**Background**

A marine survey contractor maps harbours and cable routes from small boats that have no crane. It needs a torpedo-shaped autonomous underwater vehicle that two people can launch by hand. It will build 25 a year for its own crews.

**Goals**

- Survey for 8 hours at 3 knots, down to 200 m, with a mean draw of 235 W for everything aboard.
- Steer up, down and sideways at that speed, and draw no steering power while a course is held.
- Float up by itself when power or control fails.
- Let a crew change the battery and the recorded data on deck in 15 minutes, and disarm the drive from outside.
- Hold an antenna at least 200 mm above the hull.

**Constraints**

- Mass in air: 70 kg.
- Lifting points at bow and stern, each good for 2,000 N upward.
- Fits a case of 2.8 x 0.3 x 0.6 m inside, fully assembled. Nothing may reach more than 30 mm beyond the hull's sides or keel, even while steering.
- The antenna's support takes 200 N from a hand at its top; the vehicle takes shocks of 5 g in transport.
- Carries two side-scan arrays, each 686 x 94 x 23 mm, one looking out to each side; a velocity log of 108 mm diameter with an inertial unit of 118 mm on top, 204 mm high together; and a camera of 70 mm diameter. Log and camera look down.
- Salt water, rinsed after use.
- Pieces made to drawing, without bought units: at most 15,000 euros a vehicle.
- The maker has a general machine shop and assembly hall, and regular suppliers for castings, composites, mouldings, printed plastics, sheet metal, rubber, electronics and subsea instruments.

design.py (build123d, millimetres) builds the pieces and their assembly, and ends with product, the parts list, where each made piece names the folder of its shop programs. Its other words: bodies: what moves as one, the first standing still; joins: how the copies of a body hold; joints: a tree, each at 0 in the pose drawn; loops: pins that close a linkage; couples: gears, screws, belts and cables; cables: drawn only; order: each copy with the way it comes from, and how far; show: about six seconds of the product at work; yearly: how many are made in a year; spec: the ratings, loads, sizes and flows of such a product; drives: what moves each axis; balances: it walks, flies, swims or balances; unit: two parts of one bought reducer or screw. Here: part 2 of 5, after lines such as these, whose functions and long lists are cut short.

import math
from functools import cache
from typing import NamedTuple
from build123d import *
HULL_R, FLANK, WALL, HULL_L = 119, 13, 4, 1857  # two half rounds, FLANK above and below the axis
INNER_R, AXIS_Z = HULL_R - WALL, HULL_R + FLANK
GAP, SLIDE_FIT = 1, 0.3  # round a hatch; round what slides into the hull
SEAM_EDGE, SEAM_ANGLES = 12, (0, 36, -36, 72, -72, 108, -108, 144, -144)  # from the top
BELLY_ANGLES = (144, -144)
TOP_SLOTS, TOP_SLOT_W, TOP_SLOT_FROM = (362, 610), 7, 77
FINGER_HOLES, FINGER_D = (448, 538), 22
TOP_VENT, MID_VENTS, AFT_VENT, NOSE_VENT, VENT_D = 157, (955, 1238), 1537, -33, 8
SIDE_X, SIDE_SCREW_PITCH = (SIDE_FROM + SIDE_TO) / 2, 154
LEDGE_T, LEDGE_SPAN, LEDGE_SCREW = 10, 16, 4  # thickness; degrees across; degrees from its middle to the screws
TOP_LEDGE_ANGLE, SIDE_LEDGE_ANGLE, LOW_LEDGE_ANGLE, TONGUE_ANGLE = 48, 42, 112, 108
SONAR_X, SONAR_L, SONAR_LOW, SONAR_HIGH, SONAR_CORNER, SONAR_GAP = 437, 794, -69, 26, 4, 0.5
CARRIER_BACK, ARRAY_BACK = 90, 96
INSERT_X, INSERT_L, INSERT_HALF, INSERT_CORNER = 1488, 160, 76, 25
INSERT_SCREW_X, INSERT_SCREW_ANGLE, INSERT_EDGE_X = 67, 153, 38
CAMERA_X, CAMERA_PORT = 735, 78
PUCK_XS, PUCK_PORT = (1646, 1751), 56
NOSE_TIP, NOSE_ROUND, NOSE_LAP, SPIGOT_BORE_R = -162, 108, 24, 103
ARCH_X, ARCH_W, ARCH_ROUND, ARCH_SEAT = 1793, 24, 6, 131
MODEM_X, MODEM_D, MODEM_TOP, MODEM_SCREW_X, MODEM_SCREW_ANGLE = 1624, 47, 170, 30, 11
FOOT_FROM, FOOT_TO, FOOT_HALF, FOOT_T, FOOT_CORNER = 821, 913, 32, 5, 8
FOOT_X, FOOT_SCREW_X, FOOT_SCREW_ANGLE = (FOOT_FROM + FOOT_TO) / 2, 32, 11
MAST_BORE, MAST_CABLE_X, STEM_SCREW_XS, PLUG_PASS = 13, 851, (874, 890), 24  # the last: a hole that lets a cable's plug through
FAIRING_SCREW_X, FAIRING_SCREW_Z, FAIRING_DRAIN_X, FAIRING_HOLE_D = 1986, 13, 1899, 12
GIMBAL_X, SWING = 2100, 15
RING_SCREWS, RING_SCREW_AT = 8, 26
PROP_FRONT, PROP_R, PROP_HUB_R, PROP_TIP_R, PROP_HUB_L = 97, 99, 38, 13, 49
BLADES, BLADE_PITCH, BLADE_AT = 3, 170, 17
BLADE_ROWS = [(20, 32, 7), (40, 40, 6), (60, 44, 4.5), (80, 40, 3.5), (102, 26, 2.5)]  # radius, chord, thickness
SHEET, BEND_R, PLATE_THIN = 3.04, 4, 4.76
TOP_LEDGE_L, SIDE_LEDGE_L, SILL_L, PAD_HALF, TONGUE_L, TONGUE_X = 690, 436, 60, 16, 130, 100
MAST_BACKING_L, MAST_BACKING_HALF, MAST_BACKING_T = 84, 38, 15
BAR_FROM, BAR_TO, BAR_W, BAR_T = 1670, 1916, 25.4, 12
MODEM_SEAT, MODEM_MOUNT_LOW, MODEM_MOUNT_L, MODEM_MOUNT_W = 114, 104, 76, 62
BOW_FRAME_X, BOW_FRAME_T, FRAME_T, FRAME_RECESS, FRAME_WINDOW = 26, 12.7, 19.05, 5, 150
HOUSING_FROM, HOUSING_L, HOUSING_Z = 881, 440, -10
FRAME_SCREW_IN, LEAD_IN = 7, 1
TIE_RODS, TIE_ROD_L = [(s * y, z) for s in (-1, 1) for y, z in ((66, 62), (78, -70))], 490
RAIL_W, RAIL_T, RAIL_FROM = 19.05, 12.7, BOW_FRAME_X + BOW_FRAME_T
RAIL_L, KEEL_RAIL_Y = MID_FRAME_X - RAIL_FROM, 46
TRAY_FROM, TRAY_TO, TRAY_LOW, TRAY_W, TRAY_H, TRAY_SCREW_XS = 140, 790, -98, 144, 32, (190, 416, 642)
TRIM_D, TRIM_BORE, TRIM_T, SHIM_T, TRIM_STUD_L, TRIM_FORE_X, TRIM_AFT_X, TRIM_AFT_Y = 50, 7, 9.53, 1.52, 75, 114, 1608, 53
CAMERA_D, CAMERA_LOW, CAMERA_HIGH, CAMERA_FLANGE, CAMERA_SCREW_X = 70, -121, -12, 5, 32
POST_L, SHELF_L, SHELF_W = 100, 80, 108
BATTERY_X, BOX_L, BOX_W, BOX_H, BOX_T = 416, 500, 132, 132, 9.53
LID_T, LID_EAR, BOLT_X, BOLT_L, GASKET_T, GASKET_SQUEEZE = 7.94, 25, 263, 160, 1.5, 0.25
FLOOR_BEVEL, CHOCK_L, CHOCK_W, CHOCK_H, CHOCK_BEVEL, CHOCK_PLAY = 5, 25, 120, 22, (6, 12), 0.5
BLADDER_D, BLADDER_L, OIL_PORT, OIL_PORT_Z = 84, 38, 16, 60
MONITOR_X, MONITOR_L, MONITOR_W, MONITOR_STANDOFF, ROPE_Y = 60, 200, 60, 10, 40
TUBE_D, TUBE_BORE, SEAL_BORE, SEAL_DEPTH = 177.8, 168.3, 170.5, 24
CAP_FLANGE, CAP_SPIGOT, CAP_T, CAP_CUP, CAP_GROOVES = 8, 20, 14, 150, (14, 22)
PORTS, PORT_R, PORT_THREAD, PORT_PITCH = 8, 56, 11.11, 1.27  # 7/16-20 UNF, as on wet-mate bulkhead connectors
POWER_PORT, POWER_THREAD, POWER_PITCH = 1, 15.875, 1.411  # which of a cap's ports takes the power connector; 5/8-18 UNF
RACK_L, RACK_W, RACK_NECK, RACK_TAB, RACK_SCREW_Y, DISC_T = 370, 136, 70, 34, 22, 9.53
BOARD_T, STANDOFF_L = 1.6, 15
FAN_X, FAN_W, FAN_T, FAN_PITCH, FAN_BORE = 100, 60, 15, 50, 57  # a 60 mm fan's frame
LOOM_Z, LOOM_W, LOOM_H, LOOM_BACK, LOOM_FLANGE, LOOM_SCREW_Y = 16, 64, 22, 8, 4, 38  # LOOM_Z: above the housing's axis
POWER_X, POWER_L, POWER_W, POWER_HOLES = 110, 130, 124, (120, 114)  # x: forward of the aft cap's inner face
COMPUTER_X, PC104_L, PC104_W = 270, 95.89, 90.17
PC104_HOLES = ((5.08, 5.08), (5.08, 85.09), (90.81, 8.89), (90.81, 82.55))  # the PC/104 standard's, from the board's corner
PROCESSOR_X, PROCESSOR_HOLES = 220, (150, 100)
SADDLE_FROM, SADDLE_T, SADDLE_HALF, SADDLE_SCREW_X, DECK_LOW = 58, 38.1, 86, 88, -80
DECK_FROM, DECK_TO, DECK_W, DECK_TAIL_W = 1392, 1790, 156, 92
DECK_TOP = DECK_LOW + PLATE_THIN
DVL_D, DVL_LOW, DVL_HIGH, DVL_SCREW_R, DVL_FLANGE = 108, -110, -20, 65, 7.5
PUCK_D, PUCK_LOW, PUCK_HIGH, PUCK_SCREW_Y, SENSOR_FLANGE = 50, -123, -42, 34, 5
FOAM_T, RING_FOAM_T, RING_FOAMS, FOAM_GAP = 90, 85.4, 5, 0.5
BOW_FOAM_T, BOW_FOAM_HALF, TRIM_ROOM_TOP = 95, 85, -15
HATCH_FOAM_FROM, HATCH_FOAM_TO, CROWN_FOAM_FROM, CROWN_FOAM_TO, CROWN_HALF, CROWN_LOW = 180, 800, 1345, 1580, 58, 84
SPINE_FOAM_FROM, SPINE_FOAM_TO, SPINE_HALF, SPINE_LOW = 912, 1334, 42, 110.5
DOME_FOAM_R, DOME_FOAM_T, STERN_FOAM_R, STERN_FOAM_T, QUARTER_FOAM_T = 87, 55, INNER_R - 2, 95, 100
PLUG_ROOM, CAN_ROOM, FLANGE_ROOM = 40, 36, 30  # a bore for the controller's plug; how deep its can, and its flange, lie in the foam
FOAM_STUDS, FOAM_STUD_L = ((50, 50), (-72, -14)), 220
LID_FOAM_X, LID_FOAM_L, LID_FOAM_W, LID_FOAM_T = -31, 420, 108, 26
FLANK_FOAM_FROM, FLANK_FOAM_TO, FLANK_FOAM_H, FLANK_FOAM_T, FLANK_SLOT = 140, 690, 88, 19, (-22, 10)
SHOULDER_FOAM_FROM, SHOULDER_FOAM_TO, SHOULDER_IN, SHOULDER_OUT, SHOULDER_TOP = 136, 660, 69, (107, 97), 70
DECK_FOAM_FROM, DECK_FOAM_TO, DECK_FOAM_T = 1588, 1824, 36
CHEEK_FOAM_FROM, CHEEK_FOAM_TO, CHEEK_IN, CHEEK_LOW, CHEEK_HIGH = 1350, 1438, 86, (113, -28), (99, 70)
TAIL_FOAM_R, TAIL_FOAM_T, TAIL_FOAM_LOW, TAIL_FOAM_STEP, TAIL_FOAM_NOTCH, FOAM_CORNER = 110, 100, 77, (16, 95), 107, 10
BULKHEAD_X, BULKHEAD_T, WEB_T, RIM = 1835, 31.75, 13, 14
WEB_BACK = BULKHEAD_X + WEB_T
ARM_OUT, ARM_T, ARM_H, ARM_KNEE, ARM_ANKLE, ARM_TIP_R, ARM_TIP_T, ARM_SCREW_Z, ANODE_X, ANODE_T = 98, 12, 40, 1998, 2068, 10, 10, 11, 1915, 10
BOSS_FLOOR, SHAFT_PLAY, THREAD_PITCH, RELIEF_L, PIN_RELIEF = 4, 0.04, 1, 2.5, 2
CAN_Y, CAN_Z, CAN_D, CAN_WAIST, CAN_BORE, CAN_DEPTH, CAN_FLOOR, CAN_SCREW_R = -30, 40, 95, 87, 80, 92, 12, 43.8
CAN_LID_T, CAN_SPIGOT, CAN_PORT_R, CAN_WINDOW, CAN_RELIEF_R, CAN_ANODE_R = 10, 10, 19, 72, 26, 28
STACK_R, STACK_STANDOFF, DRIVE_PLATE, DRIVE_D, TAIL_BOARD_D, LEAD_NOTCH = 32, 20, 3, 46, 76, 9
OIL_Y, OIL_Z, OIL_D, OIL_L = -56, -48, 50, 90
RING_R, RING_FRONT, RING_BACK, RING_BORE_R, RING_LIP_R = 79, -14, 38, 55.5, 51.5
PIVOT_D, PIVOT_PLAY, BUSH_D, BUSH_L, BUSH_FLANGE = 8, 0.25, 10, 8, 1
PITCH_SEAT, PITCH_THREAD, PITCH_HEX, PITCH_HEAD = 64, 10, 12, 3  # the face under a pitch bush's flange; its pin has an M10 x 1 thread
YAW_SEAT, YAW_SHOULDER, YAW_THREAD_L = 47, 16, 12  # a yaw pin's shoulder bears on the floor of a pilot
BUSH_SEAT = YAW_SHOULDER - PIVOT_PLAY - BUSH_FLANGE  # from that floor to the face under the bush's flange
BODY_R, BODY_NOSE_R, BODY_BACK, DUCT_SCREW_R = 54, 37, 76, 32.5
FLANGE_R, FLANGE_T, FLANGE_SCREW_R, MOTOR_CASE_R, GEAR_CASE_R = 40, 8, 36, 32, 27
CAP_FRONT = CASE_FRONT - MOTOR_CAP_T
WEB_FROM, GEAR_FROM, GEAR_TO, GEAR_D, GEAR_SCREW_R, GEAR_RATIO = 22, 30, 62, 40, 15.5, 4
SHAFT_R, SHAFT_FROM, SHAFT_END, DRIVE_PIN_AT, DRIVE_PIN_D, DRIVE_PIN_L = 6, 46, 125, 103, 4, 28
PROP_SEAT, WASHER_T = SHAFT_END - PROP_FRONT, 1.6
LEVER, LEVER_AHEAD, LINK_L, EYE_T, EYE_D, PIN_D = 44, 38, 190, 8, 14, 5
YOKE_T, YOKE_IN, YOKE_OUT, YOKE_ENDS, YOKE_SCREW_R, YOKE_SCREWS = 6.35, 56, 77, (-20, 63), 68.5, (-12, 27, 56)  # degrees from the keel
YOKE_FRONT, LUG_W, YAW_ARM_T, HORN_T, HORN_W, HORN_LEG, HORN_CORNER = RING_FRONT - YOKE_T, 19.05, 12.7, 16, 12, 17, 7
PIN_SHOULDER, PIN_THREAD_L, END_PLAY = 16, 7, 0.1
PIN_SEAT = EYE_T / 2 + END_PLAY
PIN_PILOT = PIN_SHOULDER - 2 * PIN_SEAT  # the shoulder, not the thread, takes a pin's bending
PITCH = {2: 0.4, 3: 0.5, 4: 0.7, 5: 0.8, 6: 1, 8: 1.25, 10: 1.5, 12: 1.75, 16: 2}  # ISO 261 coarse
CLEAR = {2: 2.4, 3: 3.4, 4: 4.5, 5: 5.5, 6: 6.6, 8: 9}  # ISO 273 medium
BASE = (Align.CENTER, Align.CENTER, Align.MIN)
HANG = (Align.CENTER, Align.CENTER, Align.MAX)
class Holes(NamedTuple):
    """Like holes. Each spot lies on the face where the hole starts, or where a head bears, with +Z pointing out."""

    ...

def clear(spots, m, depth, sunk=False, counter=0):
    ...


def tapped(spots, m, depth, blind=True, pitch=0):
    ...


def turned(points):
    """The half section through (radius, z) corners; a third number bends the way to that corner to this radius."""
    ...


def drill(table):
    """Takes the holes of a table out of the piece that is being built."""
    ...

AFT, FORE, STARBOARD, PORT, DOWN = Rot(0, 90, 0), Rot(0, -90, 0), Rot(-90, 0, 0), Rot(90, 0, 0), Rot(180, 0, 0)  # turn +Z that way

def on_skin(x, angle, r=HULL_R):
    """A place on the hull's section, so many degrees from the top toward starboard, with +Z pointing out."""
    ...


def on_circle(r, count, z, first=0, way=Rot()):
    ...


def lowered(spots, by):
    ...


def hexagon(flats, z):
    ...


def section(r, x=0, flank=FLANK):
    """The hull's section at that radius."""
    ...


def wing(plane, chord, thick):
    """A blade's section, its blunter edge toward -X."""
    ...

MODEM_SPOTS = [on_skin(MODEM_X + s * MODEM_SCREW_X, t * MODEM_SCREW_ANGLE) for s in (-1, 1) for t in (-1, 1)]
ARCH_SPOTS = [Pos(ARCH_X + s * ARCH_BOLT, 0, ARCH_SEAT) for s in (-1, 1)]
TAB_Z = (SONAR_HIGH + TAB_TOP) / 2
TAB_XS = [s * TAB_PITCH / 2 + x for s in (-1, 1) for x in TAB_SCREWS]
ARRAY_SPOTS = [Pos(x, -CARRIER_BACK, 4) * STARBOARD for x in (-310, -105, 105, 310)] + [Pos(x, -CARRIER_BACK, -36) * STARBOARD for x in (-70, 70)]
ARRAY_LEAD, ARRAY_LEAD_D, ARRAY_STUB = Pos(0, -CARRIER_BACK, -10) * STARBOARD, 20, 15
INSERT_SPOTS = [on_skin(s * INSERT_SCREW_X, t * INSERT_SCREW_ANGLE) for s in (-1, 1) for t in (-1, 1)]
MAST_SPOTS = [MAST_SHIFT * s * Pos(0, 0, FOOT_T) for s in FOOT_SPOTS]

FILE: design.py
def make_propeller():
    """Left-handed, of constant pitch. Its origin is the middle of the hub's front face."""
    with BuildPart() as blade:
        planes = [Plane(origin=(r, 0, BLADE_AT), x_dir=(0, -2 * math.pi * r, BLADE_PITCH), z_dir=(1, 0, 0)) for r, _, _ in BLADE_ROWS]
        loft([wing(plane, chord, thick) for plane, (_, chord, thick) in zip(planes, BLADE_ROWS)])
        Cylinder(PROP_R, 4 * PROP_HUB_L, mode=Mode.INTERSECT)
    with BuildPart() as p:
        revolve(turned([(0, 0), (PROP_HUB_R, 0), (PROP_TIP_R, PROP_HUB_L, -110), (0, PROP_HUB_L)]), Axis.Z)
        with PolarLocations(0, BLADES, 90):
            add(blade.part)
        revolve(turned([(0, 0), (SHAFT_R + 1, 0), (SHAFT_R + 0.1, 1), (SHAFT_R + 0.1, PROP_SEAT), (9.5, PROP_SEAT), (9.5, PROP_HUB_L), (0, PROP_HUB_L)]), Axis.Z, mode=Mode.SUBTRACT)
        Box(DRIVE_PIN_L + 2, DRIVE_PIN_D + 0.2, DRIVE_PIN_AT - PROP_FRONT + DRIVE_PIN_D / 2, align=BASE, mode=Mode.SUBTRACT)
    return p.part


# ---------------------------------------------------------------- ledges and backings, bonded into the hull
# Each is screwed to a fixture that pins into the skin's holes and openings, and holds it there until the glue has set.

def ledge_section():
    with BuildSketch(Plane.YZ) as s:
        with BuildLine():
            outer, inner = (CenterArc((0, 0), r, 90 - LEDGE_SPAN / 2, LEDGE_SPAN) for r in (INNER_R, INNER_R - LEDGE_T))
            Line(outer @ 0, inner @ 0)
            Line(outer @ 1, inner @ 1)
        make_face()
    return s.sketch


def ledge_holes(pitch, angle, m=5):
    return [tapped([Pos(s * pitch / 2, 0, 0) * Rot(-angle, 0, 0) * Pos(0, 0, INNER_R) for s in (-1, 1)], m, LEDGE_T + 0.5, blind=False)]


TOP_LEDGE_HOLES = ledge_holes(TOP_SLOTS[1] - TOP_SLOTS[0], LEDGE_SCREW + 1)
SIDE_LEDGE_HOLES = ledge_holes(SIDE_SCREW_PITCH, -LEDGE_SCREW)


def ledge(length, holes):
    """Its origin is the centre of the hull's arc."""
    with BuildPart() as p:
        extrude(ledge_section(), length / 2, both=True)
        drill(holes)
    return p.part


def make_top_ledge():
    return ledge(TOP_LEDGE_L, TOP_LEDGE_HOLES)


def make_side_ledge():
    return ledge(SIDE_LEDGE_L, SIDE_LEDGE_HOLES)


def pad(length, holes):
    """A short ledge with a flat back."""
    with BuildPart() as p:
        extrude(crown_section(PAD_HALF, AXIS_Z - WALL - LEDGE_T).moved(Pos(0, 0, -FLANK)), length / 2, both=True)
        drill(holes)
    return p.part


def make_sill():
    return pad(SILL_L, [])


def make_hatch_tongue():
    """Bonded inside a side hatch's lower edge, it hooks behind the hull between two sills."""
    return ledge(TONGUE_L, [])


NUT_STRIP_HOLES = ledge_holes(2 * INSERT_EDGE_X, -LEDGE_SCREW, 4)


def make_nut_strip():
    """Lies between the saddles, behind a long edge of the belly insert."""
    return pad(2 * SADDLE_FROM, NUT_STRIP_HOLES)


def crown_section(half, low):
    """What fits under the hull's top, that far to each side and down to that height."""
    with BuildSketch(Plane.YZ) as s:
        SlotOverall(2 * (INNER_R + FLANK), 2 * INNER_R, rotation=90)
        with Locations((0, low)):
            Rectangle(2 * half, AXIS_Z, align=(Align.CENTER, Align.MIN), mode=Mode.INTERSECT)
    return s.sketch


MAST_BACKING_HOLES = [tapped(lowered(MAST_SPOTS, FOOT_T + WALL), 5, MAST_BACKING_T - 1, blind=False), Holes([on_skin(MAST_CABLE_X - FOOT_X, 0, INNER_R)], PLUG_PASS, MAST_BACKING_T)]


def make_mast_backing():
    with BuildPart() as p:
        extrude(crown_section(MAST_BACKING_HALF, AXIS_Z - WALL - MAST_BACKING_T), MAST_BACKING_L / 2, both=True)
        drill(MAST_BACKING_HOLES)
    return p.part


BAR_HOLES = [
    tapped([Pos(-BAR_FROM, 0, AXIS_Z - WALL - ARCH_SEAT) * s for s in ARCH_SPOTS], 8, BAR_T, blind=False),
    tapped([on_skin(HULL_L - SEAM_EDGE - BAR_FROM, 0, INNER_R)], 5, BAR_T, blind=False),
]


def make_handle_bar():
    with BuildPart() as p:
        extrude(crown_section(BAR_W / 2, AXIS_Z - WALL - BAR_T), BAR_TO - BAR_FROM)
        drill(BAR_HOLES)
    return p.part


MODEM_FOOT_SPOTS = [Pos(0, s * 18, MODEM_MOUNT_LOW) * DOWN for s in (-1, 1)]
MODEM_HOLES = [tapped([Pos(0, 0, -MODEM_MOUNT_LOW) * s for s in MODEM_FOOT_SPOTS], 4, 10)]


def make_modem_mount():
    with BuildPart() as p:
        extrude(crown_section(MODEM_MOUNT_W / 2, MODEM_MOUNT_LOW), MODEM_MOUNT_L / 2, both=True)
        fillet(p.edges().filter_by(Axis.Z), 4)
        with Locations((0, 0, MODEM_SEAT)):
            Cylinder(MODEM_D / 2 + SLIDE_FIT, AXIS_Z, align=BASE, mode=Mode.SUBTRACT)
        floor = MODEM_SEAT - MODEM_MOUNT_LOW
        drill([Holes([Pos(-MODEM_X, 0, 0) * s for s in lowered(MODEM_SPOTS, WALL)], 6, 10), clear(MODEM_FOOT_SPOTS, 4, floor), Holes([Pos(0, 0, MODEM_SEAT)], PLUG_PASS, floor)])
    return p.part


# ---------------------------------------------------------------- the chassis

def notch(angle, width=50, floor=INNER_R - LEDGE_T - 3):
    """Lets the section that is being drawn pass a ledge, so many degrees from the top."""
    with Locations(Pos(0, math.copysign(FLANK, 90 - abs(angle))) * Rot(0, 0, angle) * Pos(0, floor)):
        RectangleRounded(width, 40, FOAM_CORNER, align=(Align.CENTER, Align.MIN), mode=Mode.SUBTRACT)


def frame_outline(inset=0.0):
    """A frame rests on the keel, and is notched to pass the ledges and to let the bilge drain."""
    r = INNER_R - SLIDE_FIT - inset
    with BuildSketch(Plane.YZ) as s:
        with Locations((0, -SLIDE_FIT)):
            SlotOverall(2 * (r + FLANK), 2 * r, rotation=90)
        notch(0, 96, 96)
        for side in (-1, 1):
            notch(side * TOP_LEDGE_ANGLE)
        with Locations((0, -AXIS_Z)):
            Circle(13, mode=Mode.SUBTRACT)
    return s.sketch


RAIL_ENDS = [(s * y, z) for y, z in ((CARRIER_BACK - RAIL_T / 2, TAB_Z), (KEEL_RAIL_Y, TRAY_LOW - RAIL_T / 2)) for s in (-1, 1)]
RAIL_GRIP = 7  # what a rail's screw clamps of a frame
BOW_RAIL_SPOTS = [Pos(BOW_FRAME_T - RAIL_GRIP, y, z) * FORE for y, z in RAIL_ENDS]
MID_RAIL_SPOTS = [Pos(RAIL_GRIP, y, z) * AFT for y, z in RAIL_ENDS]
TIE_SPOTS = [Pos(FRAME_T, y, z) * AFT for y, z in TIE_RODS]
BOW_FRAME_HOLES = [clear(BOW_RAIL_SPOTS, 5, RAIL_GRIP, counter=BOW_FRAME_T - RAIL_GRIP)]
AFT_FRAME_HOLES = [clear(TIE_SPOTS, 6, FRAME_T), tapped([on_skin(FRAME_SCREW_IN, a, INNER_R) for a in BELLY_ANGLES], 4, 14)]
MID_FRAME_HOLES = [*AFT_FRAME_HOLES, clear(MID_RAIL_SPOTS, 5, RAIL_GRIP, counter=FRAME_T - RAIL_GRIP)]


def make_bow_frame():
    with BuildPart() as p:
        extrude(frame_outline(), BOW_FRAME_T)
        with BuildSketch(Plane.YZ):
            RectangleRounded(110, 150, 40)
        extrude(amount=BOW_FRAME_T, mode=Mode.SUBTRACT)
        drill(BOW_FRAME_HOLES)
    return p.part


def lead_in(part, end):
    """Bevels the outline of the face that enters the hull first: the foremost (0) or the aftmost (-1) as drawn."""
    return chamfer(part.faces().sort_by(Axis.X)[end].outer_wire().edges(), LEAD_IN)


def housing_frame(holes, end):
    with BuildPart() as p:
        extrude(frame_outline(), FRAME_T)
        lead_in(p, end)
        with Locations(Pos(FRAME_T, 0, HOUSING_Z) * AFT):
            Cylinder(TUBE_D / 2 + 0.2, FRAME_RECESS, align=HANG, mode=Mode.SUBTRACT)
            Cylinder(FRAME_WINDOW / 2, FRAME_T, align=HANG, mode=Mode.SUBTRACT)
        drill(holes)
    return p.part


def make_mid_frame():
    return housing_frame(MID_FRAME_HOLES, -1)


def make_aft_frame():
    return housing_frame(AFT_FRAME_HOLES, 0)


def rail_holes(xs):
    return [tapped([Pos(x - RAIL_FROM, 0, RAIL_T / 2) for x in xs], 4, RAIL_T, blind=False), tapped([Location(FORE), Pos(RAIL_L, 0, 0) * AFT], 5, 15)]


SONAR_RAIL_HOLES = rail_holes([SONAR_X + x for x in TAB_XS])
KEEL_RAIL_HOLES = [
    *rail_holes([*TRAY_SCREW_XS, BATTERY_X - BOLT_X, BATTERY_X + BOLT_X, CAMERA_X - CAMERA_SCREW_X, CAMERA_X + CAMERA_SCREW_X]),
    tapped([Pos(TRIM_FORE_X - RAIL_FROM, 0, RAIL_T / 2)], 6, RAIL_T, blind=False),
]


def rail(holes):
    with BuildPart() as p:
        Box(RAIL_L, RAIL_W, RAIL_T, align=(Align.MIN, Align.CENTER, Align.CENTER))
        drill(holes)
    return p.part


def make_sonar_rail():
    return rail(SONAR_RAIL_HOLES)


def make_keel_rail():
    return rail(KEEL_RAIL_HOLES)


def channel(plane, width, height):
    """A bent U of sheet, its underside on the plane's X axis."""
    with BuildSketch(plane) as s:
        RectangleRounded(width, 2 * height, BEND_R + SHEET, align=(Align.CENTER, Align.MIN))
        offset(amount=-SHEET, mode=Mode.SUBTRACT)
        Rectangle(2 * width, height, align=(Align.CENTER, Align.MIN), mode=Mode.INTERSECT)
    return s.sketch


# The tray's origin lies on its underside, at the station of the nose seam.
TRAY_SPOTS = [Pos(x, s * KEEL_RAIL_Y, SHEET) for x in TRAY_SCREW_XS for s in (-1, 1)]
POST_SPOTS = [Pos(s * CAMERA_SCREW_X, t * KEEL_RAIL_Y, 0) for s in (-1, 1) for t in (-1, 1)]
CLINCH_SPOTS, CLINCH_HOLE = [Pos(BATTERY_X + s * BOLT_X, 0, 0) * DOWN for s in (-1, 1)], 8.7
CHOCK_SPOTS = [Pos(BOLT_X, s * KEEL_RAIL_Y, CHOCK_H) for s in (-1, 1)]
TRAY_HOLES = [
    clear(TRAY_SPOTS, 4, SHEET, sunk=True),
    clear([Pos(CAMERA_X, 0, SHEET) * s for s in POST_SPOTS] + [Pos(BATTERY_X + s * BOLT_X, t * KEEL_RAIL_Y, SHEET) for s in (-1, 1) for t in (-1, 1)], 4, SHEET),
    Holes(CLINCH_SPOTS, CLINCH_HOLE, SHEET),
]


def make_tray():
    with BuildPart() as p:
        extrude(channel(Plane.YZ.offset(TRAY_FROM), TRAY_W, TRAY_H), TRAY_TO - TRAY_FROM)
        with Locations((CAMERA_X, 0, 0)):
            Hole(CAMERA_D / 2 + 0.5)
        drill(TRAY_HOLES)
    return p.part


CHOCK_HOLES = [clear(CHOCK_SPOTS, 4, CHOCK_H), Holes([Pos(BOLT_X, 0, CHOCK_H)], 7, CHOCK_H, sink=12)]


def chock_section():
    face, (run, fall) = BOX_L / 2 + CHOCK_PLAY, CHOCK_BEVEL
    with BuildSketch(Plane.XZ) as s:
        Polygon((face, 0), (face + CHOCK_L, 0), (face + CHOCK_L, CHOCK_H), (face + run, CHOCK_H), (face, CHOCK_H - fall), align=None)
    return s.sketch


def make_battery_chock():
    """Guides the battery down and stops it lengthwise; its funnel leads the bolt to the tray's nut. Its origin lies under the battery's middle."""
    with BuildPart() as p:
        extrude(chock_section(), CHOCK_W / 2, both=True)
        drill(CHOCK_HOLES)
    return p.part


def trim_disc(thickness):
    with BuildPart() as p:
        with BuildSketch():
            Circle(TRIM_D / 2)
            Circle(TRIM_BORE / 2, mode=Mode.SUBTRACT)
        extrude(amount=thickness)
    return p.part


def make_trim_weight():
    return trim_disc(TRIM_T)


def make_trim_shim():
    return trim_disc(SHIM_T)


STORE_SPOTS = [Pos(0, s * (KEEL_RAIL_Y - 2), 0) for s in (-1, 1)]
SHELF_HOLES = [clear(lowered(POST_SPOTS, -PLATE_THIN), 4, PLATE_THIN, sunk=True), tapped(lowered(STORE_SPOTS, -PLATE_THIN), 4, PLATE_THIN, blind=False)]


def make_shelf():
    with BuildPart() as p:
        with BuildSketch():
            RectangleRounded(SHELF_L, SHELF_W, 6)
            RectangleRounded(SHELF_L / 2, SHELF_L / 2, 6, mode=Mode.SUBTRACT)
        extrude(amount=PLATE_THIN)
        drill(SHELF_HOLES)
    return p.part


# ---------------------------------------------------------------- the battery: an oil-filled box of cemented plates

BOX_X, BOX_Y = (BOX_L - BOX_T) / 2, (BOX_W - BOX_T) / 2  # the middles of its walls
SIDE_SCREW_XS, END_SCREW_YS = [68 * (k - 3.5) for k in range(8)], (-22, 22)
LID_SCREWS = [(x, s * BOX_Y) for x in SIDE_SCREW_XS for s in (-1, 1)] + [(s * BOX_X, y) for y in END_SCREW_YS for s in (-1, 1)]
LID_SPOTS = [Pos(x, y, LID_T) for x, y in LID_SCREWS]
LID_PORT, LID_VALVE, LID_ANODE = Pos(205, 20, LID_T), Pos(227, 44, LID_T), Pos(BOLT_X, 54, LID_T)  # the box is bled at the valve's port, with that corner uppermost
MONITOR_SPOTS = [Pos(s * (MONITOR_L / 2 - 6), t * (MONITOR_W / 2 - 6), 0) for s in (-1, 1) for t in (-1, 1)]
BOX_SIDE_HOLES = [tapped([Pos(x, 0, BOX_H) for x in SIDE_SCREW_XS], 4, 13)]
BOX_END_HOLES = [tapped([Pos(0, y, BOX_H) for y in END_SCREW_YS], 4, 13), tapped([Pos(BOX_T / 2, 0, OIL_PORT_Z) * AFT], OIL_PORT, BOX_T, blind=False, pitch=1.5)]
LID_HOLES = [
    clear(LID_SPOTS, 4, LID_T),
    clear([Pos(s * BOLT_X, y, LID_T) for s in (-1, 1) for y in (-ROPE_Y, 0, ROPE_Y)], 6, LID_T),
    tapped([LID_PORT], POWER_THREAD, LID_T, blind=False, pitch=POWER_PITCH),
    tapped([LID_VALVE], OIL_PORT, LID_T, blind=False, pitch=1.5),
    tapped([LID_ANODE], 4, LID_T, blind=False),
    tapped([Pos(MONITOR_X, 0, 0) * s * DOWN for s in MONITOR_SPOTS], 3, 5.3),
]


def make_battery_floor():
    """Its bevels lead the battery in between the hatch's ledges."""
    with BuildPart() as p:
        Box(BOX_L, BOX_W, BOX_T, align=BASE)
        chamfer(p.faces().sort_by(Axis.Z)[0].edges().filter_by(Axis.X), FLOOR_BEVEL)
    return p.part


def make_battery_side():
    with BuildPart() as p:
        Box(BOX_L, BOX_T, BOX_H, align=BASE)
        drill(BOX_SIDE_HOLES)
    return p.part


def make_battery_end():
    with BuildPart() as p:
        Box(BOX_T, BOX_W - 2 * BOX_T, BOX_H, align=BASE)
        drill(BOX_END_HOLES)
    return p.part


def make_battery_gasket():
    with BuildPart() as p:
        with BuildSketch():
            RectangleRounded(BOX_L, BOX_W, 2)
            RectangleRounded(BOX_L - 2 * BOX_T, BOX_W - 2 * BOX_T, 2, mode=Mode.SUBTRACT)
            with Locations(*LID_SCREWS):
                Circle(CLEAR[4] / 2, mode=Mode.SUBTRACT)
        extrude(amount=GASKET_T)
    return p.part


def make_battery_lid():
    with BuildPart() as p:
        with BuildSketch():
            RectangleRounded(BOX_L + 2 * LID_EAR, BOX_W, 12)
        extrude(amount=LID_T)
        drill(LID_HOLES)
    return p.part


# ---------------------------------------------------------------- the main housing

def gland(r, z, cord):
    """The corners of an O-ring's groove in a spigot, for a bore of that radius, in the order of rising z."""
    root, half = r - round(0.78 * cord, 2), {1.5: 1, 2: 1.325, 3: 1.9}[cord]
    return [(r - SPIGOT_PLAY, z - half), (root, z - half), (root, z + half), (r - SPIGOT_PLAY, z + half)]


SPIGOT_PLAY = 0.04
TUBE_L = HOUSING_L - 2 * CAP_FLANGE


def make_main_tube():
    mouth = [(TUBE_BORE / 2, SEAL_DEPTH + 3), (SEAL_BORE / 2, SEAL_DEPTH), (SEAL_BORE / 2, 3), (SEAL_BORE / 2 + 1, 0), (TUBE_D / 2, 0)]
    with BuildPart() as p:
        revolve(turned(mouth + [(r, TUBE_L - z) for r, z in mouth[::-1]]), Axis.Z)
    return p.part


CAP_PORTS = on_circle(PORT_R, PORTS, 0, 22.5, DOWN)
RACK_DROP = RACK_TAB - 11
CAP_RACK_SPOTS = [Pos(-RACK_DROP, s * RACK_SCREW_Y, CAP_T) for s in (-1, 1)]  # for the rack aft, and for the loom's plug in front
CAP_HOLES = [
    tapped([s for k, s in enumerate(CAP_PORTS) if k != POWER_PORT], PORT_THREAD, CAP_T, blind=False, pitch=PORT_PITCH),
    tapped([CAP_PORTS[POWER_PORT]], POWER_THREAD, CAP_T, blind=False, pitch=POWER_PITCH),
    tapped([Location(DOWN)], 5, 7.5),  # for an anode
    tapped(CAP_RACK_SPOTS, 4, 8.5),
]


def make_main_cap():
    """Its outer face lies on z = 0."""
    r, top = SEAL_BORE / 2, CAP_FLANGE + CAP_SPIGOT
    grooves = [corner for z in CAP_GROOVES for corner in gland(r, z, 3)]
    with BuildPart() as p:
        revolve(turned([(0, 0), (TUBE_D / 2 - 1.5, 0), (TUBE_D / 2 - 0.5, 1), (TUBE_D / 2 - 0.5, CAP_FLANGE), (r - SPIGOT_PLAY, CAP_FLANGE), *grooves,
                        (r - SPIGOT_PLAY, top - 1), (r - 1, top), (CAP_CUP / 2, top), (CAP_CUP / 2, CAP_T), (0, CAP_T)]), Axis.Z)
        drill(CAP_HOLES)
    return p.part


def board_spots(x, holes, z, way=Rot()):
    return [Pos(x + s * holes[0] / 2, t * holes[1] / 2, z) * way for s in (-1, 1) for t in (-1, 1)]


# The rack is drawn with its tabs up, and hangs upside down; x runs forward from the aft cap.
PC104_SPOTS = [Pos(x - PC104_L / 2, y - PC104_W / 2, 0) for x, y in PC104_HOLES]
POWER_SPOTS, COMPUTER_SPOTS = board_spots(POWER_X, POWER_HOLES, 0, DOWN), [Pos(COMPUTER_X, 0, 0) * DOWN * s for s in PC104_SPOTS]
FAN_SPOTS = board_spots(FAN_X, (FAN_PITCH, FAN_PITCH), SHEET)
PROCESSOR_SPOTS = board_spots(PROCESSOR_X, PROCESSOR_HOLES, SHEET)
RACK_SPOTS = [Pos(x, s * RACK_SCREW_Y, RACK_DROP) * way for x, way in ((SHEET, AFT), (RACK_L - SHEET, FORE)) for s in (-1, 1)]
RACK_HOLES = [tapped(POWER_SPOTS + COMPUTER_SPOTS + PROCESSOR_SPOTS, 3, SHEET, blind=False), tapped(FAN_SPOTS, 4, SHEET, blind=False), clear(RACK_SPOTS, 4, SHEET)]


def rack_plan(length):
    with BuildSketch() as s:
        with Locations((RACK_L / 2, 0)):
            Rectangle(length, RACK_NECK)
            Rectangle(RACK_L - 60, RACK_W)
        fillet([v for v in s.vertices() if abs(v.X - RACK_L / 2) < RACK_L / 2 - 1], 8)
        with Locations((FAN_X, 0)):
            Circle(FAN_BORE / 2, mode=Mode.SUBTRACT)
    return s.sketch


def make_rack():
    with BuildPart() as p:
        extrude(channel(Plane.XZ.shift_origin((RACK_L / 2, 0, 0)), RACK_L, RACK_TAB), RACK_W, both=True)
        extrude(rack_plan(RACK_L + 2), RACK_TAB, dir=(0, 0, 1), mode=Mode.INTERSECT)
        drill(RACK_HOLES)
    return p.part


DISC_HOLES = [tapped([Pos(0, s * y, z) * FORE for y, z in ((RACK_SCREW_Y, RACK_DROP), (LOOM_SCREW_Y, -LOOM_Z)) for s in (-1, 1)], 4, DISC_T, blind=False)]


def make_rack_disc():
    """Carries the rack's free end in the tube, and the loom's socket. Its slots let the fan's air reach the front cap."""
    with BuildPart() as p:
        with BuildSketch(Plane.YZ):
            Circle(TUBE_BORE / 2 - 0.4)
            with GridLocations(0, 2 * PORT_R, 1, 2):
                SlotOverall(76, 30, mode=Mode.SUBTRACT)
            with Locations((0, -LOOM_Z)):
                RectangleRounded(LOOM_W, LOOM_H, 7, mode=Mode.SUBTRACT)
        extrude(amount=DISC_T)
        drill(DISC_HOLES)
    return p.part


def make_power_board():
    with BuildPart() as p:
        with BuildSketch():
            RectangleRounded(POWER_L, POWER_W, 3)
            with GridLocations(*POWER_HOLES, 2, 2):
                Circle(1.6, mode=Mode.SUBTRACT)
        extrude(amount=BOARD_T)
    return p.part


# ---------------------------------------------------------------- the navigation deck: origins on the hull's axis, over the middle of the belly insert

DECK_SPOTS = [Pos(s * (SADDLE_FROM + SADDLE_T / 2), t * 30, DECK_TOP) for s in (1, -1) for t in (-1, 1)]
DVL_SPOTS = [Pos(0, 0, DECK_TOP) * s for s in on_circle(DVL_SCREW_R, 4, 0)]
PUCK_SPOTS = [Pos(x - INSERT_X, s * PUCK_SCREW_Y, DECK_TOP) for x in PUCK_XS for s in (-1, 1)]
SADDLE_HOLES = [
    tapped(lowered(DECK_SPOTS[:2], PLATE_THIN), 5, 13),
    tapped([on_skin(SADDLE_SCREW_X, a, INNER_R) for a in BELLY_ANGLES] + lowered(INSERT_SPOTS[2:], WALL), 4, 14),
]
DECK_CLINCH_SPOTS = [Pos(TRIM_AFT_X - INSERT_X, s * TRIM_AFT_Y, DECK_LOW) * DOWN for s in (-1, 1)]
DECK_HOLES = [clear(DECK_SPOTS, 5, PLATE_THIN), tapped(DVL_SPOTS + PUCK_SPOTS, 4, PLATE_THIN, blind=False), Holes(DECK_CLINCH_SPOTS, CLINCH_HOLE, PLATE_THIN)]


def saddle_outline():
    with BuildSketch(Plane.YZ.offset(SADDLE_FROM)) as s:
        SlotOverall(2 * (INNER_R + FLANK), 2 * INNER_R, rotation=90)
        with Locations((0, DECK_LOW)):
            Rectangle(2 * SADDLE_HALF, AXIS_Z, align=(Align.CENTER, Align.MAX), mode=Mode.INTERSECT)
        with Locations((0, -AXIS_Z)):
            Circle(13, mode=Mode.SUBTRACT)
    return s.sketch


def make_saddle():
    with BuildPart() as p:
        extrude(saddle_outline(), SADDLE_T)
        lead_in(p, -1)
        drill(SADDLE_HOLES)
    return p.part


def make_deck():
    with BuildPart() as p:
        with BuildSketch(Plane.XY.offset(DECK_LOW)) as s:
            with Locations((DECK_FROM - INSERT_X, 0)):
                Rectangle(TRIM_AFT_X + TRIM_D / 2 - DECK_FROM, DECK_W, align=(Align.MIN, Align.CENTER))
            Rectangle(DECK_TO - INSERT_X, DECK_TAIL_W, align=(Align.MIN, Align.CENTER))
            fillet(s.vertices(), 10)
            Circle(DVL_D / 2 + 0.3, mode=Mode.SUBTRACT)
            with Locations(*[(x - INSERT_X, 0) for x in PUCK_XS]):
                Circle(PUCK_D / 2 + 0.3, mode=Mode.SUBTRACT)
        extrude(amount=PLATE_THIN)
        drill(DECK_HOLES)
    return p.part


# ---------------------------------------------------------------- buoyancy foam

def make_nose_foam():
    with BuildPart() as p:
        with BuildSketch(Plane.YZ):
            SlotOverall(2 * (SPIGOT_BORE_R - 2 + FLANK), 2 * (SPIGOT_BORE_R - 2), rotation=90)
            with Locations((0, TRAY_LOW + 8)):
                Rectangle(2 * HULL_R, AXIS_Z, align=(Align.CENTER, Align.MAX), mode=Mode.SUBTRACT)
        extrude(amount=-FOAM_T)
    return p.part


def make_dome_foam():
    with BuildPart() as p:
        extrude(section(DOME_FOAM_R), -DOME_FOAM_T)
    return p.part


def bow_section():
    """It lies between the sonar carriers, and is notched for their rails."""
    with BuildSketch(Plane.YZ) as s:
        SlotOverall(2 * (INNER_R - 2 + FLANK), 2 * (INNER_R - 2), rotation=90)
        with Locations((0, TRAY_LOW + 2)):
            Rectangle(2 * BOW_FOAM_HALF, 2 * AXIS_Z, align=(Align.CENTER, Align.MIN), mode=Mode.INTERSECT)
        with Locations(*((s * CARRIER_BACK, TAB_Z) for s in (-1, 1))):
            RectangleRounded(2 * RAIL_T + 8, RAIL_W + 8, FOAM_CORNER, mode=Mode.SUBTRACT)
    return s.sketch


TRIM_ROOM_FROM = TRIM_FORE_X - TRIM_D / 2 - 2 - RAIL_FROM


def trim_room():
    with BuildSketch(Plane.YZ.offset(TRIM_ROOM_FROM)) as s:
        with Locations((0, TRIM_ROOM_TOP)):
            RectangleRounded(2 * KEEL_RAIL_Y + TRIM_D + 4, -TRAY_LOW, FOAM_CORNER, align=(Align.CENTER, Align.MAX))
    return s.sketch


def make_bow_foam():
    with BuildPart() as p:
        extrude(bow_section(), BOW_FOAM_T)
        extrude(trim_room(), BOW_FOAM_T, mode=Mode.SUBTRACT)
    return p.part


RAIL_LOW, RAIL_TOP = TAB_Z - RAIL_W / 2, TAB_Z + RAIL_W / 2


def make_flank_foam():
    """It hangs under a sonar rail, between the carrier and the battery; the array's lead lies in its slot, and the array's screws in its holes."""
    with BuildPart() as p:
        with BuildSketch(Plane.XZ):
            with Locations((FLANK_FOAM_FROM - SONAR_X, RAIL_LOW)):
                RectangleRounded(FLANK_FOAM_TO - FLANK_FOAM_FROM, FLANK_FOAM_H, FOAM_CORNER, align=(Align.MIN, Align.MAX))
            with Locations((-ARRAY_LEAD_D, FLANK_SLOT[0])):
                RectangleRounded(SONAR_L, FLANK_SLOT[1] - FLANK_SLOT[0], FOAM_CORNER, align=(Align.MIN, Align.MIN), mode=Mode.SUBTRACT)
            with Locations(*((s.position.X, s.position.Z) for s in (ARRAY_SPOTS[1], *ARRAY_SPOTS[4:]))):
                Circle(8, mode=Mode.SUBTRACT)
        extrude(amount=FLANK_FOAM_T / 2, both=True)
    return p.part


def make_shoulder_foam():
    """It stands on a sonar rail, under the top hatch's ledge."""
    with BuildPart() as p:
        with BuildSketch(Plane.YZ):
            Polygon((SHOULDER_IN, RAIL_TOP), (SHOULDER_OUT[0], RAIL_TOP), (SHOULDER_OUT[1], SHOULDER_TOP), (SHOULDER_IN, SHOULDER_TOP), align=None)
        extrude(amount=(SHOULDER_FOAM_TO - SHOULDER_FOAM_FROM) / 2, both=True)
    return p.part

def make_lid_foam():
    with BuildPart() as p:
        with BuildSketch():
            RectangleRounded(LID_FOAM_L, LID_FOAM_W, FOAM_CORNER)
        extrude(amount=LID_FOAM_T)
    return p.part


RING_FOAM_HOLES = [Holes([Pos(RING_FOAM_T, y, z) * AFT for y, z in TIE_RODS], 9, RING_FOAM_T)]


def make_ring_foam():
    with BuildPart() as p:
        extrude(frame_outline(1), RING_FOAM_T)
        with Locations(Pos(0, 0, HOUSING_Z) * AFT):
            Cylinder(TUBE_D / 2 + 0.3, RING_FOAM_T, align=BASE, mode=Mode.SUBTRACT)
        drill(RING_FOAM_HOLES)
    return p.part


FINGER_WELLS = [Holes([Pos(x - HATCH_FOAM_FROM, 0, AXIS_Z - WALL) for x in FINGER_HOLES], FINGER_D + 2, AXIS_Z - CROWN_LOW)]


def make_hatch_foam():
    with BuildPart() as p:
        extrude(crown_section(CROWN_HALF, CROWN_LOW), HATCH_FOAM_TO - HATCH_FOAM_FROM)
        drill(FINGER_WELLS)
    return p.part


CROWN_VENT = [Holes([Pos(AFT_VENT - CROWN_FOAM_FROM, 0, AXIS_Z - WALL)], 2 * VENT_D, AXIS_Z - CROWN_LOW)]


def make_crown_foam():
    with BuildPart() as p:
        extrude(crown_section(CROWN_HALF, CROWN_LOW), CROWN_FOAM_TO - CROWN_FOAM_FROM)
        drill(CROWN_VENT)
    return p.part


SPINE_VENTS = [Holes([Pos(x - SPINE_FOAM_FROM, 0, AXIS_Z - WALL) for x in MID_VENTS], 2 * VENT_D, AXIS_Z - SPINE_LOW)]


def make_spine_foam():
    """The chassis passes under it."""
    with BuildPart() as p:
        extrude(crown_section(SPINE_HALF, SPINE_LOW), SPINE_FOAM_TO - SPINE_FOAM_FROM)
        drill(SPINE_VENTS)
    return p.part


DECK_FOAM_HOLES = [Holes(lowered(PUCK_SPOTS, PLATE_THIN), 6, 3, blind=True)]


def make_deck_foam():
    """Under the sensor deck's tail, round both belly sensors and their screws."""
    with BuildPart() as p:
        with BuildSketch(Plane.XY.offset(DECK_LOW)):
            with Locations((DECK_FOAM_FROM - INSERT_X, 0)):
                RectangleRounded(DECK_FOAM_TO - DECK_FOAM_FROM, DECK_TAIL_W, FOAM_CORNER, align=(Align.MIN, Align.CENTER))
            with Locations(*[(x - INSERT_X, 0) for x in PUCK_XS]):
                Circle(PUCK_D / 2 + 1, mode=Mode.SUBTRACT)
        extrude(amount=-DECK_FOAM_T)
        drill(DECK_FOAM_HOLES)
    return p.part


def make_cheek_foam():
    """Inside the port hatch, it makes up for the probe, the controller and the compensator, which all lie to port."""
    with BuildPart() as p:
        with BuildSketch(Plane.YZ):
            Polygon(*((-y, z) for y, z in ((CHEEK_IN, CHEEK_LOW[1]), (CHEEK_IN, CHEEK_HIGH[1]), CHEEK_HIGH, (INNER_R, FLANK), (INNER_R, -FLANK), CHEEK_LOW)), align=None)
        extrude(amount=CHEEK_FOAM_TO - CHEEK_FOAM_FROM)
    return p.part


def stern_section(top, bore):
    """It passes the ledges, straddles the sensor deck, and is bored on the controller's axis."""
    with BuildSketch(Plane.YZ) as s:
        SlotOverall(2 * (STERN_FOAM_R + FLANK), 2 * STERN_FOAM_R, rotation=90)
        with Locations((0, top)):
            Rectangle(2 * HULL_R, AXIS_Z, align=(Align.CENTER, Align.MIN), mode=Mode.SUBTRACT)
        with Locations((0, PUCK_HIGH + 4)):
            RectangleRounded(DECK_TAIL_W + 6, AXIS_Z, FOAM_CORNER, align=(Align.CENTER, Align.MAX), mode=Mode.SUBTRACT)
        for side in (-1, 1):
            notch(side * SIDE_LEDGE_ANGLE)
            notch(side * TONGUE_ANGLE, 66)
        with Locations((CAN_Y, CAN_Z)):
            Circle(bore / 2, mode=Mode.SUBTRACT)
    return s.sketch


def stud_holes(thickness):
    return [Holes([Pos(0, y, z) * AFT for y, z in FOAM_STUDS], 9, thickness)]


def can_room(d):
    with BuildSketch(Plane.YZ) as s:
        with Locations((CAN_Y, CAN_Z)):
            Circle(d / 2 + 2)
    return s.sketch


def make_stern_foam():
    with BuildPart() as p:
        extrude(stern_section(AXIS_Z - WALL - BAR_T - 2, CAN_WAIST + 4), -STERN_FOAM_T)
        extrude(can_room(CAN_D), -FLANGE_ROOM, mode=Mode.SUBTRACT)
        drill(stud_holes(STERN_FOAM_T))
    return p.part


def make_quarter_foam():
    with BuildPart() as p:
        extrude(stern_section(MODEM_MOUNT_LOW - 2, PLUG_ROOM), -QUARTER_FOAM_T)
        extrude(can_room(CAN_WAIST), -CAN_ROOM, mode=Mode.SUBTRACT)
        drill(stud_holes(QUARTER_FOAM_T))
    return p.part


def make_tail_foam():
    """Its notch takes the handle's backing above, and lets the bilge run below; the yaw actuator swings into its step."""
    with BuildPart() as p:
        with BuildSketch(Plane.YZ):
            SlotOverall(2 * (TAIL_FOAM_R + FLANK), 2 * TAIL_FOAM_R, rotation=90)
            with Locations((0, TAIL_FOAM_LOW)):
                Rectangle(2 * HULL_R, AXIS_Z, align=(Align.CENTER, Align.MIN), mode=Mode.INTERSECT)
            with Locations((0, TAIL_FOAM_NOTCH)):
                RectangleRounded(BAR_W + 4, AXIS_Z, FOAM_CORNER, align=(Align.CENTER, Align.MIN), mode=Mode.SUBTRACT)
            with Locations(TAIL_FOAM_STEP):
                RectangleRounded(HULL_R, AXIS_Z, FOAM_CORNER, align=(Align.MIN, Align.MAX), mode=Mode.SUBTRACT)
        extrude(amount=TAIL_FOAM_T / 2, both=True)
    return p.part


# ---------------------------------------------------------------- the tail's frame and controller

ANCHOR_X = GIMBAL_X - LEVER_AHEAD - LINK_L  # the actuators' rear pins
TAIL_RIM_R = INNER_R - SLIDE_FIT
CAN_AT = Pos(0, CAN_Y, CAN_Z) * FORE  # the can's axis, from the bulkhead's front face
CAN_SPOTS = [CAN_AT * s for k, s in enumerate(on_circle(CAN_SCREW_R, 6, -WEB_T, 30, DOWN)) if k % 3]
ARM_SPOTS = [Pos(0, s * (ARM_OUT - ARM_T / 2), t * ARM_SCREW_Z) * FORE for s in (1, -1) for t in (-1, 1)]
ANCHOR_SPOTS = [Pos(0, PIN_SEAT + LUG_W / 2, -LEVER + t * 6) * FORE for t in (-1, 1)]
OIL_SPOTS = [Pos(0, OIL_Y, OIL_Z + t * 14) * FORE for t in (-1, 1)]
BULKHEAD_HOLES = [
    clear(CAN_SPOTS + ANCHOR_SPOTS + OIL_SPOTS, 4, WEB_T, sunk=True),
    clear(ARM_SPOTS, 5, WEB_T, sunk=True),
    tapped([on_skin(HULL_L - SEAM_EDGE - BULKHEAD_X, a, TAIL_RIM_R) for a in SEAM_ANGLES[1:]], 5, 13),
    tapped([Pos(0, y, z) * FORE for y, z in FOAM_STUDS], 6, WEB_T, blind=False),
]


def bulkhead_pocket():
    with BuildSketch(Plane.YZ.offset(WEB_T)) as s:
        SlotOverall(2 * (TAIL_RIM_R - RIM + FLANK), 2 * (TAIL_RIM_R - RIM), rotation=90)
        with Locations((0, AXIS_Z - WALL - BAR_T - RIM)):
            Rectangle(2 * HULL_R, AXIS_Z, align=(Align.CENTER, Align.MIN), mode=Mode.SUBTRACT)
        fillet(s.vertices().group_by(Axis.Y)[-1], 12)
    return s.sketch


def bulkhead_outline():
    """Notched for the handle's backing and the bilge; a window for the controller's plugs, and two to flood the tail."""
    with BuildSketch(Plane.YZ) as s:
        SlotOverall(2 * (TAIL_RIM_R + FLANK), 2 * TAIL_RIM_R, rotation=90)
        with Locations((0, AXIS_Z - WALL - BAR_T - 0.5)):
            RectangleRounded(BAR_W + 16, 40, 7, align=(Align.CENTER, Align.MIN), mode=Mode.SUBTRACT)
        with Locations((0, -AXIS_Z)):
            Circle(11, mode=Mode.SUBTRACT)
        with Locations((CAN_Y, CAN_Z)):
            Circle(CAN_WINDOW / 2, mode=Mode.SUBTRACT)
        with Locations((54, -56)):
            Circle(22, mode=Mode.SUBTRACT)
        with Locations((0, -90)):
            SlotOverall(56, 24, mode=Mode.SUBTRACT)
    return s.sketch


def make_bulkhead():
    with BuildPart() as p:
        extrude(bulkhead_outline(), BULKHEAD_T)
        lead_in(p, 0)
        extrude(bulkhead_pocket(), BULKHEAD_T, mode=Mode.SUBTRACT)
        drill(BULKHEAD_HOLES)
    return p.part


# The arm is drawn as the starboard one, with its origin at the gimbal's centre.
ARM_ROOT, ARM_WAIST, ARM_TIP_Y = WEB_BACK - GIMBAL_X, -72, PITCH_SEAT + BUSH_FLANGE + PIVOT_PLAY + ARM_TIP_T
ANODE_SPOT = Pos(ANODE_X - GIMBAL_X, ARM_OUT - ARM_T, 0) * PORT
PITCH_PIN_SPOT = Pos(0, ARM_TIP_Y, 0) * STARBOARD
ARM_HOLES = [
    tapped([PITCH_PIN_SPOT], PITCH_THREAD, ARM_TIP_T, blind=False, pitch=THREAD_PITCH),
    tapped([Pos(FAIRING_SCREW_X - GIMBAL_X, ARM_OUT, t * FAIRING_SCREW_Z) * STARBOARD for t in (-1, 1)] + [Pos(0, ARM_T, 0) * ANODE_SPOT * DOWN], 5, ARM_T, blind=False),
    tapped([Pos(ARM_ROOT, 0, 0) * s for s in ARM_SPOTS[:2]], 5, 14),
]


def arm_plan():
    knee, ankle, inside = ARM_KNEE - GIMBAL_X, ARM_ANKLE - GIMBAL_X, ARM_TIP_Y - ARM_TIP_T
    with BuildSketch() as s:
        Polygon((ARM_ROOT, ARM_OUT - ARM_T), (knee - 4, ARM_OUT - ARM_T), (ankle - 12, inside), (ARM_TIP_R, inside), (ARM_TIP_R, ARM_TIP_Y), (ankle, ARM_TIP_Y), (knee + 2, ARM_OUT), (ARM_ROOT, ARM_OUT), align=None)
        fillet([v for v in s.vertices() if ARM_ROOT + 1 < v.X < 0], 16)
    return s.sketch


def tangent(point, centre, r, side):
    """Where the line from a point touches a circle; side 1 keeps the circle on its right."""
    angle = math.atan2(point[1] - centre[1], point[0] - centre[0]) - side * math.acos(r / math.dist(point, centre))
    return centre[0] + r * math.cos(angle), centre[1] + r * math.sin(angle)


def lug_outline(plane, corners, centre, r):
    """Straight sides through the corners, counter-clockwise, closed by a round end about the centre."""
    with BuildSketch(plane) as s:
        with BuildLine():
            sides = Polyline(tangent(corners[0], centre, r, 1), *corners, tangent(corners[-1], centre, r, -1))
            TangentArc(sides @ 1, sides @ 0, tangent=sides % 1)
        make_face()
    return s.sketch


def arm_side():
    return lug_outline(Plane.XZ, [(ARM_WAIST, ARM_H / 2), (ARM_ROOT, ARM_H / 2), (ARM_ROOT, -ARM_H / 2), (ARM_WAIST, -ARM_H / 2)], (0, 0), ARM_TIP_R)


def make_tail_arm():
    with BuildPart() as p:
        extrude(arm_plan(), ARM_H, both=True)
        extrude(arm_side(), HULL_R, both=True, mode=Mode.INTERSECT)
        drill(ARM_HOLES)
    return p.part


def pitch_pin_profile():
    """From the journal's end to the head, which bears on z = 0."""
    r, thread, corner, end = PIVOT_D / 2 - SHAFT_PLAY / 2, PITCH_THREAD / 2, PITCH_HEX / 2 + 1.3, PITCH_SEAT + BUSH_FLANGE - BUSH_L - ARM_TIP_Y
    return turned([(0, end), (r - 0.5, end), (r, end + 0.5), (r, -ARM_TIP_T), (thread - 0.7, -ARM_TIP_T), (thread, 0.7 - ARM_TIP_T), (thread, -PIN_RELIEF), (thread - 0.7, -PIN_RELIEF), (thread - 0.7, 0),
                   (corner, 0), (corner, PITCH_HEAD), (0, PITCH_HEAD)])


def make_pitch_pin():
    with BuildPart() as p:
        revolve(pitch_pin_profile(), Axis.Z)
        extrude(hexagon(PITCH_HEX, PITCH_HEAD), -2 * RING_R, mode=Mode.INTERSECT)
    return p.part


def pin_hole(seat, depth=PIN_THREAD_L + 1.5, blind=True):
    """A pilot for the shoulder of an actuator's pin, and the thread under it."""
    return Holes(lowered([seat], PIN_PILOT), 4, depth, PITCH[4], blind, counter=(PIN_D, PIN_PILOT))


ANCHOR_REACH = ANCHOR_X - WEB_BACK
ANCHOR_HOLES = [pin_hole(Location(PORT), LUG_W - PIN_PILOT, blind=False), tapped([Pos(-ANCHOR_REACH, LUG_W / 2, t * 6) * FORE for t in (-1, 1)], 4, 13.5)]


def make_pitch_anchor():
    """Its origin is the seat of the pitch actuator's rear pin."""
    with BuildPart() as p:
        extrude(lug_outline(Plane.XZ, [(-ANCHOR_REACH, 14), (-ANCHOR_REACH, -14)], (0, 0), EYE_D / 2), LUG_W, dir=(0, 1, 0))
        drill(ANCHOR_HOLES)
    return p.part


# The can and its lid run forward along z from the bulkhead.
CAN_LID_PORTS = on_circle(CAN_PORT_R, 3, 0, 0, DOWN)
CAN_PORT = Pos(0, 0, CAN_LID_T + CAN_DEPTH + CAN_FLOOR)
CAN_RELIEF, CAN_ANODE = CAN_PORT * Pos(0, CAN_RELIEF_R, 0), CAN_PORT * Pos(0, -CAN_ANODE_R, 0)  # the can is vented at its relief plug before it is unscrewed
CLOSING_SPOTS = on_circle(CAN_SCREW_R, 2, 4.5, 30, DOWN)
STACK_SPOTS = on_circle(STACK_R, 3, CAN_LID_T + CAN_SPIGOT, 60)
CAN_LID_HOLES = [
    tapped(CAN_LID_PORTS[:1], POWER_THREAD, CAN_LID_T + CAN_SPIGOT, blind=False, pitch=POWER_PITCH),
    tapped(CAN_LID_PORTS[1:], PORT_THREAD, CAN_LID_T + CAN_SPIGOT, blind=False, pitch=PORT_PITCH),
    clear([s for k, s in enumerate(on_circle(CAN_SCREW_R, 6, 0, 30, DOWN)) if k % 3], 4, CAN_LID_T),
    clear(CLOSING_SPOTS, 3, CAN_LID_T - 4.5, counter=4.5),
    tapped(STACK_SPOTS, 3, 7),
]
CAN_HOLES = [
    tapped([s for k, s in enumerate(on_circle(CAN_SCREW_R, 6, CAN_LID_T, 30, DOWN)) if k % 3], 4, 8.5),
    tapped(lowered(CLOSING_SPOTS, CAN_LID_T - 4.5), 3, 8),
    tapped([CAN_PORT], POWER_THREAD, CAN_FLOOR, blind=False, pitch=POWER_PITCH),
    tapped([CAN_RELIEF], PORT_THREAD, CAN_FLOOR, blind=False, pitch=PORT_PITCH),
    tapped([CAN_ANODE], 4, 7.2),
]


def make_can_lid():
    r, top = CAN_BORE / 2, CAN_LID_T + CAN_SPIGOT
    with BuildPart() as p:
        revolve(turned([(0, 0), (CAN_D / 2 + 0.5, 0), (CAN_D / 2 + 1, 0.5), (CAN_D / 2 + 1, CAN_LID_T), (r - SPIGOT_PLAY, CAN_LID_T), *gland(r, top - 4.5, 2), (r - SPIGOT_PLAY, top - 1), (r - 1, top), (0, top)]), Axis.Z)
        drill(CAN_LID_HOLES)
    return p.part


def make_can():
    r, low, floor = CAN_BORE / 2, CAN_LID_T, CAN_LID_T + CAN_DEPTH
    with BuildPart() as p:
        revolve(turned([(r + 0.6, low), (CAN_D / 2, low), (CAN_D / 2, low + 14), (CAN_WAIST / 2, low + 18), (CAN_WAIST / 2, floor + CAN_FLOOR - 2), (CAN_WAIST / 2 - 2, floor + CAN_FLOOR),
                        (0, floor + CAN_FLOOR), (0, floor), (r, floor), (r, low + 2)]), Axis.Z)
        drill(CAN_HOLES)
    return p.part


def make_tail_board():
    with BuildPart() as p:
        with BuildSketch():
            Circle(TAIL_BOARD_D / 2)
            with PolarLocations(STACK_R, 3, 60):
                Circle(1.6, mode=Mode.SUBTRACT)
            with PolarLocations(TAIL_BOARD_D / 2, 3):
                Circle(LEAD_NOTCH, mode=Mode.SUBTRACT)
        extrude(amount=BOARD_T)
    return p.part


# ---------------------------------------------------------------- the gimbal: z runs aft from its centre, x down, y to starboard

PITCH_SPOTS = [Pos(0, s * PITCH_SEAT, 0) * way for s, way in ((1, STARBOARD), (-1, PORT))]
YAW_SPOTS = [Pos(s * YAW_SEAT, 0, 0) * way for s, way in ((1, AFT), (-1, FORE))]
YOKE_SPOTS = [Rot(0, 0, a) * Pos(YOKE_SCREW_R, 0, YOKE_FRONT) * DOWN for a in YOKE_SCREWS]
RING_SPOTS = [Rot(0, 0, 360 * (k + 0.5) / RING_SCREWS) * Rot(0, math.degrees(math.acos(RING_SCREW_AT / RING_R)), 0) * Pos(0, 0, RING_R - 0.1) for k in range(RING_SCREWS)]
RING_HOLES = [
    Holes(PITCH_SPOTS, BUSH_D, PITCH_SEAT - RING_BORE_R + 0.5, reamed=True),
    Holes(lowered(YAW_SPOTS, -BUSH_SEAT), BUSH_D, BUSH_L, counter=(16, RING_R - YAW_SEAT - BUSH_SEAT), reamed=True),
    tapped(lowered(YOKE_SPOTS, YOKE_T), 5, 15),
    tapped(RING_SPOTS, 3, 7.5)._replace(sink=6.72),
]


def arm_pocket():
    """The fan in the ring's side in which an arm's tip swings."""
    return lug_outline(Plane.XZ, [(-30, 2 * RING_FRONT - 6), (30, 2 * RING_FRONT - 6)], (0, 0), ARM_TIP_R + 2.5)


def ring_profile():
    front, back = (math.sqrt(RING_R**2 - z**2) for z in (RING_FRONT, RING_BACK))
    return turned([(RING_BORE_R + 4, RING_FRONT), (front, RING_FRONT), (back, RING_BACK, -RING_R), (RING_LIP_R, RING_BACK), (RING_BORE_R, 12), (RING_BORE_R, RING_FRONT + 4)])


def make_gimbal_ring():
    with BuildPart() as p:
        revolve(ring_profile(), Axis.Z)
        for s in (-1, 1):
            extrude(arm_pocket().moved(Pos(0, s * PITCH_SEAT, 0)), RING_R, dir=(0, s, 0), mode=Mode.SUBTRACT)
        drill(RING_HOLES)
    return p.part


MOUNT_SPOTS = on_circle(FLANGE_SCREW_R, 4, CAP_FRONT, 45, DOWN)
BODY_HOLES = [
    Holes(YAW_SPOTS, 6, YAW_SEAT - MOTOR_CASE_R + 0.5, PITCH[6], counter=(PIVOT_D, BODY_R - YAW_SEAT)),
    tapped(lowered(MOUNT_SPOTS, RING_FRONT - CAP_FRONT), 4, 11.5),
    tapped(on_circle(DUCT_SCREW_R, 4, BODY_BACK, 45), 4, 10),
]


def body_profile():
    front, neck = math.sqrt(BODY_R**2 - RING_FRONT**2), math.sqrt(BODY_R**2 - BODY_NOSE_R**2)
    return turned([(MOTOR_CASE_R + 0.6, RING_FRONT), (front, RING_FRONT), (BODY_NOSE_R, neck, -BODY_R), (BODY_NOSE_R, BODY_BACK - 0.8), (BODY_NOSE_R - 0.8, BODY_BACK), (GEAR_CASE_R + 0.3, BODY_BACK),
                   (GEAR_CASE_R + 0.3, GEAR_FROM + 1), (MOTOR_CASE_R + 0.1, GEAR_FROM + 1), (MOTOR_CASE_R + 0.1, RING_FRONT + 0.5)])


def make_pivot_body():
    with BuildPart() as p:
        revolve(body_profile(), Axis.Z)
        drill(BODY_HOLES)
    return p.part


LUG_FOOT, LUG_HEEL, YAW_ARM_FEET = 61, 75, (44, 54)  # how far the pitch lug's screws and heel, and the yaw arm's screws, lie below the axis
LINK_SPOTS = [Pos(LUG_FOOT, PIN_SEAT + LUG_W / 2 + s * 5, RING_FRONT) for s in (-1, 1)] + [Pos(x, LEVER, RING_FRONT) for x in YAW_ARM_FEET]
YOKE_HOLES = [clear(YOKE_SPOTS, 5, YOKE_T), clear(LINK_SPOTS, 4, YOKE_T, sunk=True)]
